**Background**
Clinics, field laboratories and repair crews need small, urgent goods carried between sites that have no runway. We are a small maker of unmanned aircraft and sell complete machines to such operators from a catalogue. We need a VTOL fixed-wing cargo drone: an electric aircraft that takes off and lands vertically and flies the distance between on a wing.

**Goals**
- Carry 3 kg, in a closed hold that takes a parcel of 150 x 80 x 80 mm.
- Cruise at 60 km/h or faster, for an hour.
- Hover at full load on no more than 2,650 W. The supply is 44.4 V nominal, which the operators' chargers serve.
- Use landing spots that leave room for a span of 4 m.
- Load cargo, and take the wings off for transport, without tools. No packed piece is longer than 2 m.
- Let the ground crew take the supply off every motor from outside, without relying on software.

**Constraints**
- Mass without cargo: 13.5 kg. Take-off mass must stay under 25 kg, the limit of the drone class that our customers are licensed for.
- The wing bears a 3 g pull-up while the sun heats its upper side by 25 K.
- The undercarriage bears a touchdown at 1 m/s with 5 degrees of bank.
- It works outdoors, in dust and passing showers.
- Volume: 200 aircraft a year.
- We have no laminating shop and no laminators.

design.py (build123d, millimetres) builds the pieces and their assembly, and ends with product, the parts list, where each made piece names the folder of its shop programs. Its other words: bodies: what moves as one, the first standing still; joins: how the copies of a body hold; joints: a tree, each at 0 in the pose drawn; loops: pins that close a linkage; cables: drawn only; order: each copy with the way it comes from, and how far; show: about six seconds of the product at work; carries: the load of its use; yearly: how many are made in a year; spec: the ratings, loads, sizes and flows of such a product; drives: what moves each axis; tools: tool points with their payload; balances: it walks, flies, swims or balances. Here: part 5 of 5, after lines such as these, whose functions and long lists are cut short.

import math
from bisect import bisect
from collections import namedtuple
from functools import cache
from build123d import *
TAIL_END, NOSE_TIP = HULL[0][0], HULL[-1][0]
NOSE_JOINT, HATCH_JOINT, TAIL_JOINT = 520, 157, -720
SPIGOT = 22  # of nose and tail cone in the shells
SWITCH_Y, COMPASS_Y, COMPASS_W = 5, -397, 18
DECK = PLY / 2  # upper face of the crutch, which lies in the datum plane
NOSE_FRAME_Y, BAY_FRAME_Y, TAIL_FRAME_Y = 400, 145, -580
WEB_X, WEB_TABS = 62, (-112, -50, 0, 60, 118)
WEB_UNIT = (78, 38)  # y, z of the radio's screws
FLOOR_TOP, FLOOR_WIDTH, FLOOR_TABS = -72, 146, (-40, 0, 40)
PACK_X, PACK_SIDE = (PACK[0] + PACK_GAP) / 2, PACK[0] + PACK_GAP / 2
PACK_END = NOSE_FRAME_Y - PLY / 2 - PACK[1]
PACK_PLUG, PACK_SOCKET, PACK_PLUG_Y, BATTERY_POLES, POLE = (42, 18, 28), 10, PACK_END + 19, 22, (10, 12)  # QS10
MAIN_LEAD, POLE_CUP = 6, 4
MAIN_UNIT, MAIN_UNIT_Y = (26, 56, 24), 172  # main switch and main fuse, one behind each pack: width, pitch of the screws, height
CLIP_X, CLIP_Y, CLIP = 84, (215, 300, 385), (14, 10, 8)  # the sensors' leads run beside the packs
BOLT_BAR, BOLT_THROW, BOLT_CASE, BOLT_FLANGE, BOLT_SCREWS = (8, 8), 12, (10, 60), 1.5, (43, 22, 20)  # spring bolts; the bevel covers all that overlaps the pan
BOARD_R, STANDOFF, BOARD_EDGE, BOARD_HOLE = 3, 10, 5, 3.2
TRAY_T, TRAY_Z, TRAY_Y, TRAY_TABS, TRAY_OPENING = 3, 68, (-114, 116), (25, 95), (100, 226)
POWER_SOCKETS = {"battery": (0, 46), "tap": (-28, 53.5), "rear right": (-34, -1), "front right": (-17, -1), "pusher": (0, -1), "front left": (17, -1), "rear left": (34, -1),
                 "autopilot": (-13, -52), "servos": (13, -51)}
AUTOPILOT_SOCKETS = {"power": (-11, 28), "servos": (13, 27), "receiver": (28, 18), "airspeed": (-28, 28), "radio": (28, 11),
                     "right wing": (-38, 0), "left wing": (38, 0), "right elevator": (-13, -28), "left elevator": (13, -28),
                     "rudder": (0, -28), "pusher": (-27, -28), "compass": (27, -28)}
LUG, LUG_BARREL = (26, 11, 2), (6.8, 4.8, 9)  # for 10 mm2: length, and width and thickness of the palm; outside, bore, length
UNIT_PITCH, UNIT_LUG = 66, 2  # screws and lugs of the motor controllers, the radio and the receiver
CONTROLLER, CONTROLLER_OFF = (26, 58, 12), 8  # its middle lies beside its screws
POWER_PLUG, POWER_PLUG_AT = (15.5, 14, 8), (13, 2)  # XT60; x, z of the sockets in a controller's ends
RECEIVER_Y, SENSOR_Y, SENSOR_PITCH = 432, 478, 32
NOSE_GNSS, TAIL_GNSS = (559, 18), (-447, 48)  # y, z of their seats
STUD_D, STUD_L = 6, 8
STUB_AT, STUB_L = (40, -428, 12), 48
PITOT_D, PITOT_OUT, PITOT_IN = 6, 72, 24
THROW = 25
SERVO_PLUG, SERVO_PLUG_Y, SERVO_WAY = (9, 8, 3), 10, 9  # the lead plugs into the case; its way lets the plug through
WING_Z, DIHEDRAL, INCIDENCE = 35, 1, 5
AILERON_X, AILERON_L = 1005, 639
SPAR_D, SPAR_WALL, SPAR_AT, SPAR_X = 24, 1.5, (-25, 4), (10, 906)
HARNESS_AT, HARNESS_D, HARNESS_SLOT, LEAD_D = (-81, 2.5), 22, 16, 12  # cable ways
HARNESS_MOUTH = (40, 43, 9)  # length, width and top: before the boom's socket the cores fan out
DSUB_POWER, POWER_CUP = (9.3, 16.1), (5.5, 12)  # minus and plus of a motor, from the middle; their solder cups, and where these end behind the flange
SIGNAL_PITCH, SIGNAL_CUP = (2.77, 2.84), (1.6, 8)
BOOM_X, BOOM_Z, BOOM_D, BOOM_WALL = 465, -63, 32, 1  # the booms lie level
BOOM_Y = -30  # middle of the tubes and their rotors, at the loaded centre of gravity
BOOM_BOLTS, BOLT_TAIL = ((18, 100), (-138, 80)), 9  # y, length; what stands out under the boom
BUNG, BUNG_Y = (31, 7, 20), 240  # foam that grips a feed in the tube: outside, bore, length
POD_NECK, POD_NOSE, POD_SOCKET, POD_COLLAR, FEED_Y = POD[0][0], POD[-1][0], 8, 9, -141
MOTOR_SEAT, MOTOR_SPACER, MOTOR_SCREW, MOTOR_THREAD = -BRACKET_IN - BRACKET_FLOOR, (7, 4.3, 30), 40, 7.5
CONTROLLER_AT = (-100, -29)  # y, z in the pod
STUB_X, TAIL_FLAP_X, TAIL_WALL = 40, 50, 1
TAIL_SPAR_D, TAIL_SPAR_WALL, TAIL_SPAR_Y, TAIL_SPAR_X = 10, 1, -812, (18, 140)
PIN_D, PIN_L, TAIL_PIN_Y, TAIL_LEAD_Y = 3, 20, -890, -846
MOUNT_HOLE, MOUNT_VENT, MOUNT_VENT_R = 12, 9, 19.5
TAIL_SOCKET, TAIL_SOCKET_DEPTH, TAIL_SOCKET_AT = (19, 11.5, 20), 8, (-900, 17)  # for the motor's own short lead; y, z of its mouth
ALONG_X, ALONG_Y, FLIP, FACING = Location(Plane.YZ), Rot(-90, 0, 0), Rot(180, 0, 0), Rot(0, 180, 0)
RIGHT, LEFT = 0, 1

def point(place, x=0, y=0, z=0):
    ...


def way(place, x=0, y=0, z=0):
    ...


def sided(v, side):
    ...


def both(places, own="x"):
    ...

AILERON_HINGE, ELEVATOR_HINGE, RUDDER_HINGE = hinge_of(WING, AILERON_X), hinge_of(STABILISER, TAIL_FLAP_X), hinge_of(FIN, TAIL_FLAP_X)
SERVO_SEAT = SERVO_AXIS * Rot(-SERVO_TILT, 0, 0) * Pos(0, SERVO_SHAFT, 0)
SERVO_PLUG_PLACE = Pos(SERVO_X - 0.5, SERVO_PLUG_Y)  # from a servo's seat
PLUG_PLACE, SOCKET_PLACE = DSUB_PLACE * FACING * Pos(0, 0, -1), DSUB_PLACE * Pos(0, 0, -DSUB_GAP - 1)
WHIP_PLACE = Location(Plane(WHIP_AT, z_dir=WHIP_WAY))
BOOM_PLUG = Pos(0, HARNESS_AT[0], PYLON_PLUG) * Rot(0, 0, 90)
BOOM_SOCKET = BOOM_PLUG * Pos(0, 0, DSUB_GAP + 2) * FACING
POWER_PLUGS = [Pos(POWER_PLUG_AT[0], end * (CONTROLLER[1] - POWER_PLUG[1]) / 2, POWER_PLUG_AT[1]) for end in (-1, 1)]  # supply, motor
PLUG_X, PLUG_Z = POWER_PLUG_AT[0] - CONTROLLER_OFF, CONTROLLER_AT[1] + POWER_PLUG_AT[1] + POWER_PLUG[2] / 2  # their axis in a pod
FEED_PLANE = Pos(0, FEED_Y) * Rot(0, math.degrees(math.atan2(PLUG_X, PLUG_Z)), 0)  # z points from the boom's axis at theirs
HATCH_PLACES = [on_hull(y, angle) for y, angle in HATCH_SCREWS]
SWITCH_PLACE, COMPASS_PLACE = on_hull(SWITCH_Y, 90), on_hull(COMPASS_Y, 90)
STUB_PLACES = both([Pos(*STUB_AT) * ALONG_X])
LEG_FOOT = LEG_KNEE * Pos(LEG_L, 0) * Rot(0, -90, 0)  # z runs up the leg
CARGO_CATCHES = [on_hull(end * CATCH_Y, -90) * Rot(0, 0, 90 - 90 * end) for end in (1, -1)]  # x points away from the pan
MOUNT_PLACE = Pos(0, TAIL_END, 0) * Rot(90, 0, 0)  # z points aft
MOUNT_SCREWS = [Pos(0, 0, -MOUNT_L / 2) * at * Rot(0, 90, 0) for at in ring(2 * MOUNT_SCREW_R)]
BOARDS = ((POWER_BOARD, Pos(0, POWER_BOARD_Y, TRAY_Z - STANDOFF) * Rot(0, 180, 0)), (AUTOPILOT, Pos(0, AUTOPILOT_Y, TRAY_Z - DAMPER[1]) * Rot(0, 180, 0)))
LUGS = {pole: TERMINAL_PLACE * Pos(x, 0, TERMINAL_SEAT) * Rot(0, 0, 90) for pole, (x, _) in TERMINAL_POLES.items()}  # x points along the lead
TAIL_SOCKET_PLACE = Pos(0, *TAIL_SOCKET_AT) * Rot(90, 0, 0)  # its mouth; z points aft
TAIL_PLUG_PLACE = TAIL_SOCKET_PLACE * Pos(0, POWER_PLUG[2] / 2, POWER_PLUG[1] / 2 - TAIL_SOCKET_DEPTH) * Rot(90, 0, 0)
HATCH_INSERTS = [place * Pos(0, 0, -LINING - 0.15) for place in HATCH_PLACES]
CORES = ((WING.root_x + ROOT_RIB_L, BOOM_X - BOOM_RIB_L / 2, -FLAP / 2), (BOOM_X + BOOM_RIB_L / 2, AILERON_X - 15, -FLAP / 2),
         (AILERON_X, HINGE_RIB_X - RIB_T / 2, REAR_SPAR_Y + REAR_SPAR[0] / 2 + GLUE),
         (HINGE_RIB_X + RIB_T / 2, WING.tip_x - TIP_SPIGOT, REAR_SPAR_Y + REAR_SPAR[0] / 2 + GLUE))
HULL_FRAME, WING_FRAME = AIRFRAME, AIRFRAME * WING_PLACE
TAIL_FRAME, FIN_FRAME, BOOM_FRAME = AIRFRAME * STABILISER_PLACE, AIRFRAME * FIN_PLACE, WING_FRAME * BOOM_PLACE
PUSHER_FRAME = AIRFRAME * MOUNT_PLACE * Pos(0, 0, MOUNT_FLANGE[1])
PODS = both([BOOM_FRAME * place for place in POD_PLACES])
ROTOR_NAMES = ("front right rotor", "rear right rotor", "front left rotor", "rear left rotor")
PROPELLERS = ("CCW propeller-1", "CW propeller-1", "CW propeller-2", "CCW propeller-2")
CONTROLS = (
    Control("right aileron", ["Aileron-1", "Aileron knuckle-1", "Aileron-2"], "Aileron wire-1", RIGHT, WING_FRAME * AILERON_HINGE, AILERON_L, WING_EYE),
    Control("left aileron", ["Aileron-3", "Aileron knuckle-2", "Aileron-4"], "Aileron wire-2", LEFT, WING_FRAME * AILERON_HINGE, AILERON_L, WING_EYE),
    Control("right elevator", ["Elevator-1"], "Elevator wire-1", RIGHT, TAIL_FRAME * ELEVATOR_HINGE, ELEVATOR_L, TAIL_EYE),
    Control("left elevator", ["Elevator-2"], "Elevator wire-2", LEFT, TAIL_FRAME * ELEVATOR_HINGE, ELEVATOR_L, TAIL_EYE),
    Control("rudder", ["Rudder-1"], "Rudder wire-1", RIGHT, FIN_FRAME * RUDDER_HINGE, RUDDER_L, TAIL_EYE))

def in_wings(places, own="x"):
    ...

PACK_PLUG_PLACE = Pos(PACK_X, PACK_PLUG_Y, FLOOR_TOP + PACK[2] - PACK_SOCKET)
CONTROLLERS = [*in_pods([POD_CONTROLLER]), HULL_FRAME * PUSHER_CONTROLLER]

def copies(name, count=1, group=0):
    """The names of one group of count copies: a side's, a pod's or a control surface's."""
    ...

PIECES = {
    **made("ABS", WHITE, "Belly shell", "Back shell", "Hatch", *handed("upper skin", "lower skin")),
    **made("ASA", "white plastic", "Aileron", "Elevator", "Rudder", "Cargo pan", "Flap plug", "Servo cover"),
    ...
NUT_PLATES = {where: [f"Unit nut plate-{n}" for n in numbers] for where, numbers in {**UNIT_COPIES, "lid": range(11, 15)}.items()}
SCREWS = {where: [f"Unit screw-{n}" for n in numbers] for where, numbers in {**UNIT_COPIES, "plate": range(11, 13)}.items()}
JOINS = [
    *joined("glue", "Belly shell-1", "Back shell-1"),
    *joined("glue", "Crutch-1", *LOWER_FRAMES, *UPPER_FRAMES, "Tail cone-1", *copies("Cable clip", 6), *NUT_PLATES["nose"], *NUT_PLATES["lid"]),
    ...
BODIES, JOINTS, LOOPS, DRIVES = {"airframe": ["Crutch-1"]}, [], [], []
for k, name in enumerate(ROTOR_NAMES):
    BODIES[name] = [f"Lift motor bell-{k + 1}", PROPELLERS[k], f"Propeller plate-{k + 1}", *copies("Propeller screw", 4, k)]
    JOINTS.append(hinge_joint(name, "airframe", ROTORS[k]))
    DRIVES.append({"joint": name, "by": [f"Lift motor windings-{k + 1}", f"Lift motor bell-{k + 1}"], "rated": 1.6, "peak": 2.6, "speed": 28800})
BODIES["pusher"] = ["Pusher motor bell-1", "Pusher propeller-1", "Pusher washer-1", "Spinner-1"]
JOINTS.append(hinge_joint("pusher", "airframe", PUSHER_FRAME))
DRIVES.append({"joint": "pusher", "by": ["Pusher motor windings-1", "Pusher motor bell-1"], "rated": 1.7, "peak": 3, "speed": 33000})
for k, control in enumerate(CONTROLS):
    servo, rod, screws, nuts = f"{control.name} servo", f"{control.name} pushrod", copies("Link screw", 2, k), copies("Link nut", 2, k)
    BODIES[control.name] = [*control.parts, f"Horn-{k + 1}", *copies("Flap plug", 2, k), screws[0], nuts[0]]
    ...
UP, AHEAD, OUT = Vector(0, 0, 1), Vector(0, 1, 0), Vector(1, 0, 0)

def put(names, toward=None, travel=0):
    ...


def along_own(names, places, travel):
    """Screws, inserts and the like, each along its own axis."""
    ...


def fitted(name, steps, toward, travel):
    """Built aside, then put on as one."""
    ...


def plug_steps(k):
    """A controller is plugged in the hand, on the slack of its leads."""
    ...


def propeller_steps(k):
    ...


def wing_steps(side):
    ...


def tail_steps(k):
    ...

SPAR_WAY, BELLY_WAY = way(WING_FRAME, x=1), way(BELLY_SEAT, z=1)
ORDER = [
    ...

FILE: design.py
    *fitted("spar box", [
        put("Spar sleeve-1"), put("Spar web-1", SPAR_WAY, 20), put("Avionics tray-1", -OUT, 10), put("Spar web-2", sided(SPAR_WAY, LEFT), 20),
        put(NUT_PLATES["radio"], -OUT, 10), put("Radio-1", OUT, 20), put(SCREWS["radio"], OUT, 15),
        put([*copies("Standoff", 4), *copies("Damper", 4)], -UP, 10), put(copies("Standoff screw", 8), UP, 12)], UP, 110),
    put(["Satellite receiver-1", "Airspeed sensor-1"], UP, 20), put(SCREWS["nose"], UP, 15),
    *fitted("nose", [
        put("Nose cone-1"), put("Antenna insert-1", UP, 30), *along_own(copies("Hatch insert", 2, 1), HATCH_INSERTS[2:], 12), put(["Pitot-1", "Inlet mesh-1"], AHEAD, 45)], AHEAD, 20),
    *fitted("tail cone", [put("Tail cone-1"), put("Motor socket-1", -AHEAD, 90)], -AHEAD, SPIGOT + 5),  # with the long lead, whose plug is led to the belly's seat
    *fitted("belly", [put("Belly shell-1"), put("Controller seat-1", UP, 20)], -UP, 140),
    *fitted("back", [put("Back shell-1"), put("Safety switch-1", way(SWITCH_PLACE, z=1), 30), put("Switch nut-1", way(SWITCH_PLACE, z=-1), 30)], UP, 110),
    put("Compass screw-1", way(COMPASS_PLACE, z=1), 10),
    *tail_steps(0), *tail_steps(1), *tail_steps(2),
    *fitted("legs", [put("Leg-1"), *along_own(copies("Foot", 2), both([LEG_FOOT * FLIP]), 20)], -UP, 20), put(copies("Leg screw", 4), -UP, 35),
    *fitted("controller 5", [
        put("Controller plate-1"), put("Motor controller-5", BELLY_WAY, 20), put(SCREWS["plate"], BELLY_WAY, 15), put(copies("Plate nut", 2), -BELLY_WAY, 10),
        *plug_steps(4)], BELLY_WAY, 25), put(copies("Plate screw", 4), BELLY_WAY, 15),
    put("Motor plug-6", -AHEAD, 80),  # its three contacts have passed the grommet one by one; the motor's lead lets the mount stand 50 off
    *fitted("pusher motor", [
        put("Pusher mount-1"), put("Grommet-1", -AHEAD, 8),
        put([f"Pusher motor {part}-1" for part in ("base", "windings", "bell")], -AHEAD, 10), put(copies("Pusher screw", 4), AHEAD, 25)], -AHEAD, 25),
    *along_own(copies("Mount screw", 4), [MOUNT_PLACE * at for at in MOUNT_SCREWS], 10),
    put("Pusher propeller-1", -AHEAD, 35), put("Pusher washer-1", -AHEAD, 15), put("Spinner-1", -AHEAD, 12),
    *wing_steps(RIGHT), *wing_steps(LEFT), *(step for k in range(len(PODS)) for step in propeller_steps(k)),
    put(copies("Satellite antenna", 2), UP, 30), *along_own(copies("Stub antenna", 2), STUB_PLACES, 15), *along_own(copies("Whip antenna", 2), in_wings([WHIP_PLACE]), 15),
    *fitted("power board", [put("Power board-1"), put("Main terminal-1", -UP, 10)], -UP, 200),  # through the cargo bay, as are all the boards' plugs
    put("Autopilot board-1", -UP, 200), put(copies("Board screw", 8), -UP, 200),
    {"put": ["Plus lug-1", "Minus lug-1"], "path": [-UP * 15, -AHEAD * 15, -UP * 185]}, put(["Plus screw-1", "Minus screw-1"], -UP, 200),
    put("Bay lid-1", -UP, 140), put(copies("Lid screw", 4), -UP, 140),
    *(step for k, catch in enumerate(CARGO_CATCHES) for step in (
        put([f"Cargo bolt case-{k + 1}", f"Cargo bolt-{k + 1}"], way(catch, z=1), 10), put(copies("Cargo bolt screw", 4, k), way(catch, z=1), 15))),
    *fitted("right pack", [put("Battery-1"), put("Pack pad-1", -OUT, 5)], UP, 90), put("Battery-2", UP, 90), put(copies("Battery plug", 2), UP, 30),
    put("Hatch-1", UP, 110), *along_own(copies("Hatch screw", 4), HATCH_PLACES, 12),
    {"group": "pan", "steps": [
        put("Cargo cradle-1"), {"put": ["Cargo strap-1"], "in_place": "threaded"}, put("Cargo pan-1", -UP, 120), put("Pan guide-1", UP, 12), put(copies("Pan pad", 4), UP, 5),
        put("Pan seal-1", -UP, 50)]},
    {**put("@pan", -UP, 150), "aside": {f"Cargo bolt-{k + 1}": way(catch, x=1) * BOLT_THROW for k, catch in enumerate(CARGO_CATCHES)}}]


# ---- Cables

POWER, PHASES = ("red", "black"), ("red", "yellow", "blue")
SERVO_LEAD, DATA_LEAD, PAIR = ("brown", "red", "orange"), ("red", "green", "black", "white"), ("white", "black")
FEED = (("red", 3, DSUB_POWER[1], 0), ("black", 3, DSUB_POWER[0], 0), ("white", 1.3, SIGNAL_PITCH[0], -1))  # of a lift motor: colour, diameter, place and row in a D-sub


def lead(d, colours, corners, side=RIGHT):
    """Cores of one diameter side by side, along straight runs between corners; each bend is rounded to over three diameters."""
    corners = [sided(corner, side) for corner in corners]
    runs = [(b - a).normalized() for a, b in zip(corners, corners[1:])]
    spread = d / 2 / math.sin(math.pi / len(colours)) if len(colours) > 1 else 0
    across, cores = runs[0].cross(OUT if abs(runs[0].X) < 0.9 else AHEAD).normalized(), []
    for k, colour in enumerate(colours):
        off = across.rotate(Axis((0, 0, 0), runs[0]), 360 * k / len(colours)) * spread
        through = [(corners[0] + off, runs[0])]
        for corner, before, after in zip(corners[1:], runs, runs[1:]):
            reach, mitre = max((3.1 * d + spread) * math.tan(math.radians(before.get_angle(after)) / 2), 1), (before + after).normalized()
            through.append((corner - before * reach + off, before))
            off -= mitre * 2 * off.dot(mitre)
            through.append((corner + after * reach + off, after))
        through.append((corners[-1] + off, runs[-1]))
        cores.append({"d": d, "finish": f"{colour} rubber", "through": [["airframe", at, toward] for at, toward in through]})
    return cores


def fanned(cores, tails):
    """Each core of a lead goes on alone, by its own corners, to its contact."""
    for core, tail in zip(cores, tails):
        core["through"][-2:] = lead(core["d"], ["black"], [*(at for _, at, _ in core["through"][-2:]), *tail])[0]["through"]
    return cores


def coax(corners):
    return lead(2, ["black"], corners)


def via(place, *corners):
    return [point(place, *corner) for corner in corners]


def hull(*corners):
    return via(HULL_FRAME, *corners)


def plugged(socket_name, height, sockets=AUTOPILOT_SOCKETS, on=BOARDS[1], shift=0):
    """From a board's socket straight down to a height."""
    (x, y), (size, place) = sockets[socket_name], on
    at = point(place, x - shift, y, size[2])
    return hull(at, (at.X, at.Y, height))


def powered(socket_name, height, shift=0):
    return plugged(socket_name, height, POWER_SOCKETS, BOARDS[0], shift)

def from_plug(controller, end, length):
    """Straight out of a controller's supply (0) or motor (1) plug."""
    return via(controller * POWER_PLUGS[end], *((0, (2 * end - 1) * (POWER_PLUG[1] / 2 + more), POWER_PLUG[2] / 2) for more in (0, length)))


def from_cup(half, ahead, length, row=0):
    """Straight out of a D-sub's solder cup, which lies ahead of its middle: a power contact, or one of a row (-1, 1) of signal contacts."""
    x, end = ahead * math.copysign(1, way(half, x=1).Y), (SIGNAL_CUP if row else POWER_CUP)[1]
    return via(half, *((x, row * SIGNAL_PITCH[1] / 2, -end - more) for more in (0, length)))


def wing_feed(side, s):
    """Plus, minus and throttle of the front (1) or rear (-1) lift motor, from the plug in the wing's root to the socket in its boom rib."""
    (y, z), slot, cores = HARNESS_AT, (CORES[0][0] - 2, CORES[0][1] - HARNESS_MOUTH[0] + 4), []
    for (colour, d, ahead, row), lane, high in zip(FEED, (4.65, 1.55, 3.1), (-1.5, -1.5, 2)):
        cup, bend = from_cup(BOOM_FRAME * BOOM_SOCKET, s * ahead, 12 if row else 9.5, row)
        cores += lead(d, [colour], [*from_cup(WING_FRAME * PLUG_PLACE, s * ahead, 4, row), *via(WING_FRAME, *((x, y + s * lane, z + high) for x in slot)),
                                    bend - way(BOOM_FRAME, x=1) * 20, bend, cup], side)
    return cores


def boom_feed(side, k):
    """The same from the pylon's plug: through a grommet, past a sleeve, through the bung and a second grommet to the controller."""
    s, outlet, deep, cores = 1 - 2 * k, PODS[2 * side + k] * FEED_PLANE, math.hypot(PLUG_X, PLUG_Z), []
    beside = math.copysign(2.6, sided(OUT, side).dot(way(outlet, x=1)))
    for (colour, d, ahead, row), (x, z), twist, (across, up) in zip(
            FEED, ((0, 1.5), (0, -1.5), (2.6, 0)), ((1.2, -1.2), (-1.2, 1.2), (beside, -2.8)), ((1.5, 0), (-1.5, 0), (0, 2))):
        start, y = from_cup(BOOM_FRAME * BOOM_PLUG, s * ahead, 3, row), HARNESS_AT[0] + s * (DSUB_POWER[0] + 2 if row else ahead)
        down = [(x + 1, y, BOOM_D / 2 + 3), (x + 1, y, z)] if row else [(x, y, z)]
        run = via(BOOM_FRAME, *down, (x + 7, BOOM_BOLTS[k][0], z), *((x, BOOM_Y + s * (BUNG_Y + more), z) for more in (-BUNG[2], BUNG[2])))
        cores += lead(d, [colour], [*(sided(corner, side) for corner in (*start, *run)), *via(
            outlet, (twist[0], -45, twist[1]), (across, -10, -2 * up), (across, 5 + up / 2, deep - up), (across, CONTROLLER_AT[0] - CONTROLLER[1] / 2 - FEED_Y, deep - up))])
    return cores


def wing_cables(side):
    """Each pod's feed is three leads: from the power board to the root, from there to the pylon, and along the boom."""
    (y, z), root, link = HARNESS_AT, WING_FRAME * SOCKET_PLACE, WING_FRAME * AILERON_HINGE * SERVO_SEAT * SERVO_PLUG_PLACE
    cores = [
        *lead(4, ["grey"], [*plugged("right wing", WING_Z - 1), point(WING_FRAME, WEB_X, y, z), point(root, z=-SIGNAL_CUP[1])], side),
        *lead(1.3, SERVO_LEAD, [*from_cup(WING_FRAME * PLUG_PLACE, 0, 4, 1), *via(
            WING_FRAME, (CORES[0][0], y, z + 4.5), (BOOM_X + 8, y, z + 4.5), (BOOM_X + 25, y, z + 2), (AILERON_X - 45, y - 2, z - 2)),
            *via(link, (-20, 0, 0), (-SERVO_PLUG[0] / 2, 0, 0))], side)]
    for k, (end, s, turn_y) in enumerate((("front", 1, -66), ("rear", -1, -90))):
        n, down = 2 * side + k, powered(f"{end} right", 12)
        pair = lead(3, POWER[::-1], [*down, *hull((down[1].X, turn_y, 12)), *via(WING_FRAME, (52, y + 5.5 * s, z - 2), (84, y + 5.5 * s, z - 2))], side)
        tails = [[point(WING_FRAME, 92, y + s * (ahead + 5.5) / 2, z + high), *from_cup(root, s * ahead, 4)[::-1]] for ahead, high in zip(DSUB_POWER, (0.5, -3.5))]
        cores += [*fanned(pair, [[sided(corner, side) for corner in tail] for tail in tails]), *wing_feed(side, s), *boom_feed(side, k),
                  *lead(2.6, PHASES, [*from_plug(CONTROLLERS[n], 1, 15), *via(PODS[n], (0, -30, MOTOR_SEAT - 3.8), (0, -24, MOTOR_SEAT - MOTOR_THREAD))])]
    return cores


def tail_cable(k):
    control, root, (lane, low) = CONTROLS[2 + k], (FIN_FRAME if k == 2 else TAIL_FRAME), ((-7, 5) if k == 2 else (7, 0))
    start = [sided(corner, control.side) for corner in plugged(control.name, 30 - low)]
    run = hull((lane, -BAY_FRAME_Y - 30, 30 - low), (lane, -400, 17 - low), (lane, TAIL_JOINT, 17 - low), (lane, TAIL_SPAR_Y + 20, 6 - low), (lane, TAIL_SPAR_Y - 10, 6 - low))
    last = [*via(root, (14, TAIL_LEAD_Y, 0), (STUB_X - 4, TAIL_LEAD_Y, 0)), *via(control.hinge * SERVO_SEAT * SERVO_PLUG_PLACE, (-SERVO_PLUG[0] / 2, 0, 0))]
    return lead(1.3, SERVO_LEAD, [*start, *run, *last], control.side)


def from_radio(port, *corners):
    """From one of the five ports in the radio's rear end, up beside the power board and over the spar sleeve."""
    x, y, z = 2.5 * port - WEB_X + 4, WEB_UNIT[0] - UNIT_PITCH / 2 + 5, WEB_UNIT[1] + 12
    return hull((x, y, z), (x, y - 15, z), (x, 0, 58), *corners)


def beside_packs(x):
    """Forward over the crutch and the lid's nuts, through the hatch arch and the clips on the battery bay's ledge; x is its place in the clips."""
    side, z = math.copysign(1, x), DECK + CLIP[2] / 2
    return hull((x - 36 * side, -30, z + 4), (x - 36 * side, BAY_FRAME_Y + 10, z + 4), (x, PACK_END - 6, z), (x, NOSE_FRAME_Y, z))


def main_leads():
    """The packs' inner poles are linked through the fuse. The right pack's plus goes through the main switch to the plus lug, the left pack's minus to the other."""
    outer, inner = (PACK_X + s * BATTERY_POLES / 2 for s in (1, -1))
    cup, post, high = PACK_PLUG_PLACE.position.Z - POLE_CUP, FLOOR_TOP + MAIN_UNIT[2], 42
    plus, minus = (via(HULL_FRAME * LUGS[pole], *((LUG[0] - LUG[1] / 2 + more, 0, LUG_BARREL[0] / 2) for more in (14, 0))) for pole in ("plus", "minus"))
    links = [lead(MAIN_LEAD, [colour], hull((a, PACK_PLUG_Y, cup), (a, PACK_PLUG_Y, high), (b, MAIN_UNIT_Y, high), (b, MAIN_UNIT_Y, post)))
             for colour, a, b in (("red", outer, outer), ("black", inner, -inner), ("red", -inner, -outer))]
    return [*(core for link in links for core in link),
            *lead(MAIN_LEAD, ["red"], [*hull((inner, MAIN_UNIT_Y, post), (inner, MAIN_UNIT_Y, high)), *plus]),
            *lead(MAIN_LEAD, ["black"], [*hull((-outer, PACK_PLUG_Y, cup), (-outer, PACK_PLUG_Y, high + 11), (-inner, MAIN_UNIT_Y - 5, high + 11)), *minus])]


def from_switch(k, height):
    """Up from one of the main switch's three small sockets."""
    return hull(*((PACK_X + 4 * (k - 1), MAIN_UNIT_Y - 9, z) for z in (FLOOR_TOP + MAIN_UNIT[2], height)))


def button_lead(k):
    """To one of the button's two poles, between the power board and the tray."""
    (start, top), tabs = from_switch(k, TRAY_Z - STANDOFF / 2), point(HULL_FRAME * SWITCH_PLACE, 2.5 - 5 * k, 0, -23)
    return lead(1.3, PAIR, [start, top, Vector(top.X, tabs.Y, top.Z), Vector(tabs.X, tabs.Y, top.Z), tabs])


def whip_lead(side):
    y, z = HARNESS_AT[0] - 5, HARNESS_AT[1] + 5
    run = [*via(WING_FRAME, (51, y, z), (94, y, z), (94, -140, 1)), *via(WING_FRAME * WHIP_PLACE, (0, 0, -19), (0, 0, 1 - STUD_L))]
    return [sided(corner, side) for corner in run]


def stub_lead(side):
    return [sided(corner, side) for corner in hull((18, -BAY_FRAME_Y, 44), (18, -380, 22), (18, *STUB_AT[1:]), (STUB_AT[0] + 1 - STUD_L, *STUB_AT[1:]))]


RECEIVER_SIDE = -(UNIT_PITCH - 10) / 2
# Rails. 44.4 V (50.4 V charged): both packs in series through the 150 A fuse and the main switch, by cores of 10 mm2 to the power board's
#   terminal, its suppressor diode and shunts: 60 A in the hover, 100 A in transition, 190 A for seconds. Each of the five motors has its own fuse
#   (50 A, the pusher 60 A), its own XT60 and its own pair of cores: 2.5 mm2 and two 40 A contacts at wing root and pylon for a lift
#   motor (22 A steady, 36 A at the peak), 4 mm2 for the pusher (25 A, 44 A). Three phase leads join each controller to its motor,
#   the pusher's through a socket in the tail cone.
# 7.4 V, three rails of 5 A, each with its converter and fuse on the power board, through a 10 A plug and the autopilot: right aileron
#   and elevator, left aileron and elevator, rudder. A servo draws 2 A at stall, so 4 A a rail at most. The converters share no enable line.
# 5 V, 5 A: a fourth converter and fuse on the main switch's tap. Receiver (0.5 A), radio (1.5 A), airspeed sensor and compass (0.2 A) each
#   hang on it behind a resetting fuse, so that a chafed lead takes only its own unit.
# 3.3 V, 0.15 A: processor, sensors and the drives' buffers. Diodes feed their regulator from the 5 V and from the rudder's rail: either may fail.
# Sheathed: seven cores and five from power board to autopilot, and five from there to each wing's plug (three signals, 7.4 V, return).
# The safety switch works the main switch, by two poles and two leads in parallel, and no processor has a say: open, it takes the supply off
#   every motor and servo, and only the tap stays live. Pulling a pack's plug makes the aircraft dead.
# The pusher's feed and phases are twisted, but drawn straight, simplified. The phases pass 85 under the compass.
# The plugs on the boards' sockets and on the small units are left out, and so is the loop of 30 behind each plug
CABLES = [
    *main_leads(), *button_lead(0), *button_lead(1), *lead(1.6, POWER, [*from_switch(2, 34), *powered("tap", 34)[::-1]]),
    *lead(4.5, ["grey"], [*powered("autopilot", 19), *plugged("power", 19)[::-1]]),
    *lead(4.5, ["grey"], [*powered("servos", 19), *plugged("servos", 19)[::-1]]),
    *wing_cables(RIGHT), *wing_cables(LEFT),
    *fanned(lead(4, POWER[::-1], [*powered("pusher", 19), *hull((0, -200, 19), (-PLUG_X, -212, -30))]),
            [from_plug(CONTROLLERS[4] * Pos(x, 0), 0, 18)[::-1] for x in (3.6, -3.6)]),  # the contacts of an XT60 stand 7.2 apart
    *lead(1.3, PAIR, [*plugged("pusher", 24), *hull((20, -215, 24), (-PLUG_X, -230, -30)), *from_plug(CONTROLLERS[4] * Pos(0, 0, 2), 0, 7)[::-1]]),
    *lead(3.2, PHASES, [*from_plug(CONTROLLERS[4], 1, 9), *hull(  # its hump lets the controller down
        (-PLUG_X, -322, -22), (0, -350, -22), (0, -385, -45), (0, TAIL_FRAME_Y, -22), (0, TAIL_JOINT - 12, -18), (0, TAIL_SPAR_Y + 20, 14), (0, TAIL_SPAR_Y - 30, 14)),
        *via(HULL_FRAME * TAIL_SOCKET_PLACE, (0, 0, -TAIL_SOCKET[2] - 15), (0, 0, -TAIL_SOCKET[2]))]),
    *lead(3.2, PHASES, [point(HULL_FRAME * TAIL_PLUG_PLACE, 0, POWER_PLUG[1] / 2, POWER_PLUG[2] / 2), *hull(
        (0, TAIL_END + 46, TAIL_SOCKET_AT[1]), (0, TAIL_END + 46, -18), (0, TAIL_END + 21, -18), (0, TAIL_END + 21, MOUNT_VENT_R)), point(PUSHER_FRAME, 0, MOUNT_VENT_R, MOTOR_THREAD + 1)]),
    *tail_cable(0), *tail_cable(1), *tail_cable(2),
    *lead(1.2, DATA_LEAD, [*plugged("compass", 36), *hull((-8, -BAY_FRAME_Y - 30, 36), (0, COMPASS_Y + 40, 34), (0, COMPASS_Y, 30)), point(HULL_FRAME * COMPASS_PLACE, z=-13)]),
    *lead(1.2, DATA_LEAD, [*plugged("receiver", 36), *hull((-45, -50, 32), (-46, -44, 10)), *beside_packs(2 - CLIP_X), *hull((-62, RECEIVER_Y - 17, 9), (RECEIVER_SIDE, RECEIVER_Y - 17, 9))]),
    *lead(1.2, DATA_LEAD, [*plugged("airspeed", 36), *hull((46, -50, 32), (47, -44, 10)), *beside_packs(CLIP_X), *hull((60, 460, 24), (6, SENSOR_Y, 24), (6, SENSOR_Y, DECK + 11))]),
    *lead(1.2, DATA_LEAD, [*from_radio(4, (-48, -66, 58), (-48, -66, 38)), *plugged("radio", 38)[::-1]]),
    *lead(3, ["clear", "clear"], hull((0, SENSOR_Y + 9, 8), (0, 510, 8), (0, 530, -3), (0, 555, -2), (0, NOSE_TIP - PITOT_IN, 0))),  # hoses for total and static pressure
    *coax(hull((10, RECEIVER_Y + 22, 10), (14, 462, 20), (14, 505, 20), (8, 530, 4), (0, NOSE_GNSS[0], 4), (0, NOSE_GNSS[0], NOSE_GNSS[1] + 1 - STUD_L))),
    *coax([*hull((RECEIVER_SIDE, RECEIVER_Y - 11, 9), (-66, RECEIVER_Y - 11, 9)), *beside_packs(-2 - CLIP_X)[::-1],
           *hull((-50, -100, 10), (-30, -BAY_FRAME_Y + 12, 21), (-12, -400, 26), (0, TAIL_GNSS[0], 29), (0, TAIL_GNSS[0], TAIL_GNSS[1] + 1 - STUD_L))]),
    *coax([*from_radio(0, (-57, -55, 58)), *whip_lead(LEFT)]),
    *coax([*from_radio(1, (-54, -90, 58), (-46, -120, 50)), *stub_lead(LEFT)]),
    *coax([*from_radio(2, (-51, -90, 58), (-46, -118, 44)), *stub_lead(RIGHT)]),
    *coax([*from_radio(3, (-50, -22, 62), (54, -26, 57), (55, -55, 58)), *whip_lead(RIGHT)])]


def spun(lift, push):
    """Diagonal rotors turn alike."""
    return {**{name: lift * (1 if propeller.startswith("CCW") else -1) for name, propeller in zip(ROTOR_NAMES, PROPELLERS)}, "pusher": push}


def steered(roll, pitch, yaw):
    return {f"{control.name} servo": angle for control, angle in zip(CONTROLS, (roll, -roll, pitch, pitch, yaw))}


product = {
    "name": "VTOL fixed-wing cargo drone",
    "yearly": 200,
    "pieces": PIECES,
    "bodies": BODIES,
    "joins": JOINS,
    "joints": JOINTS,
    "loops": LOOPS,
    "drives": DRIVES,
    "tools": [{"on": "Cargo pan-1", "at": point(HULL_FRAME, z=-70), "payload_kg": 3}],
    "balances": True,
    "cables": CABLES,
    "order": ORDER,
    "show": [
        {"move": spun(1440, 0), "seconds": 1.5, "steady": True},
        {"move": {**spun(2880, 1440), **steered(0, -THROW, 0)}, "seconds": 1.5, "steady": True},
        {"move": {**spun(3240, 2520), **steered(THROW, THROW, THROW)}, "seconds": 1, "steady": True},
        {"move": {**spun(3240, 3600), **steered(-THROW, 0, -THROW)}, "seconds": 1, "steady": True},
        {"move": {**spun(3240, 4680), **steered(0, 0, 0)}, "seconds": 1, "steady": True}],
    "carries": [{"on": ["Cargo cradle-1"], "newtons": 30}],
    "spec": {
        "grams": 13500,
        "size": [3540, None, None], "volts": 44.4, "watts": 2650,  # in the hover
        "loads": [  # full thrust of a rotor and of the pusher; a wing's lift at 3 g, less its own weight, and that of its outer half; a banked touchdown at 1 m/s
            {"on": "Lift motor base-1", "newtons": 80, "way": way(PODS[0], z=1)},
            {"on": "Pusher motor base-1", "newtons": 75, "way": AHEAD},
            {"on": "Main spar-1", "newtons": 175, "way": UP, "at": point(WING_FRAME, 830, *SPAR_AT)},
            {"on": "Outer spar-1", "newtons": 80, "way": UP, "at": point(WING_FRAME, 1250, *SPAR_AT)},
            {"on": "Leg-1", "newtons": 590, "way": UP, "at": point(HULL_FRAME * LEG_FOOT)}]}}
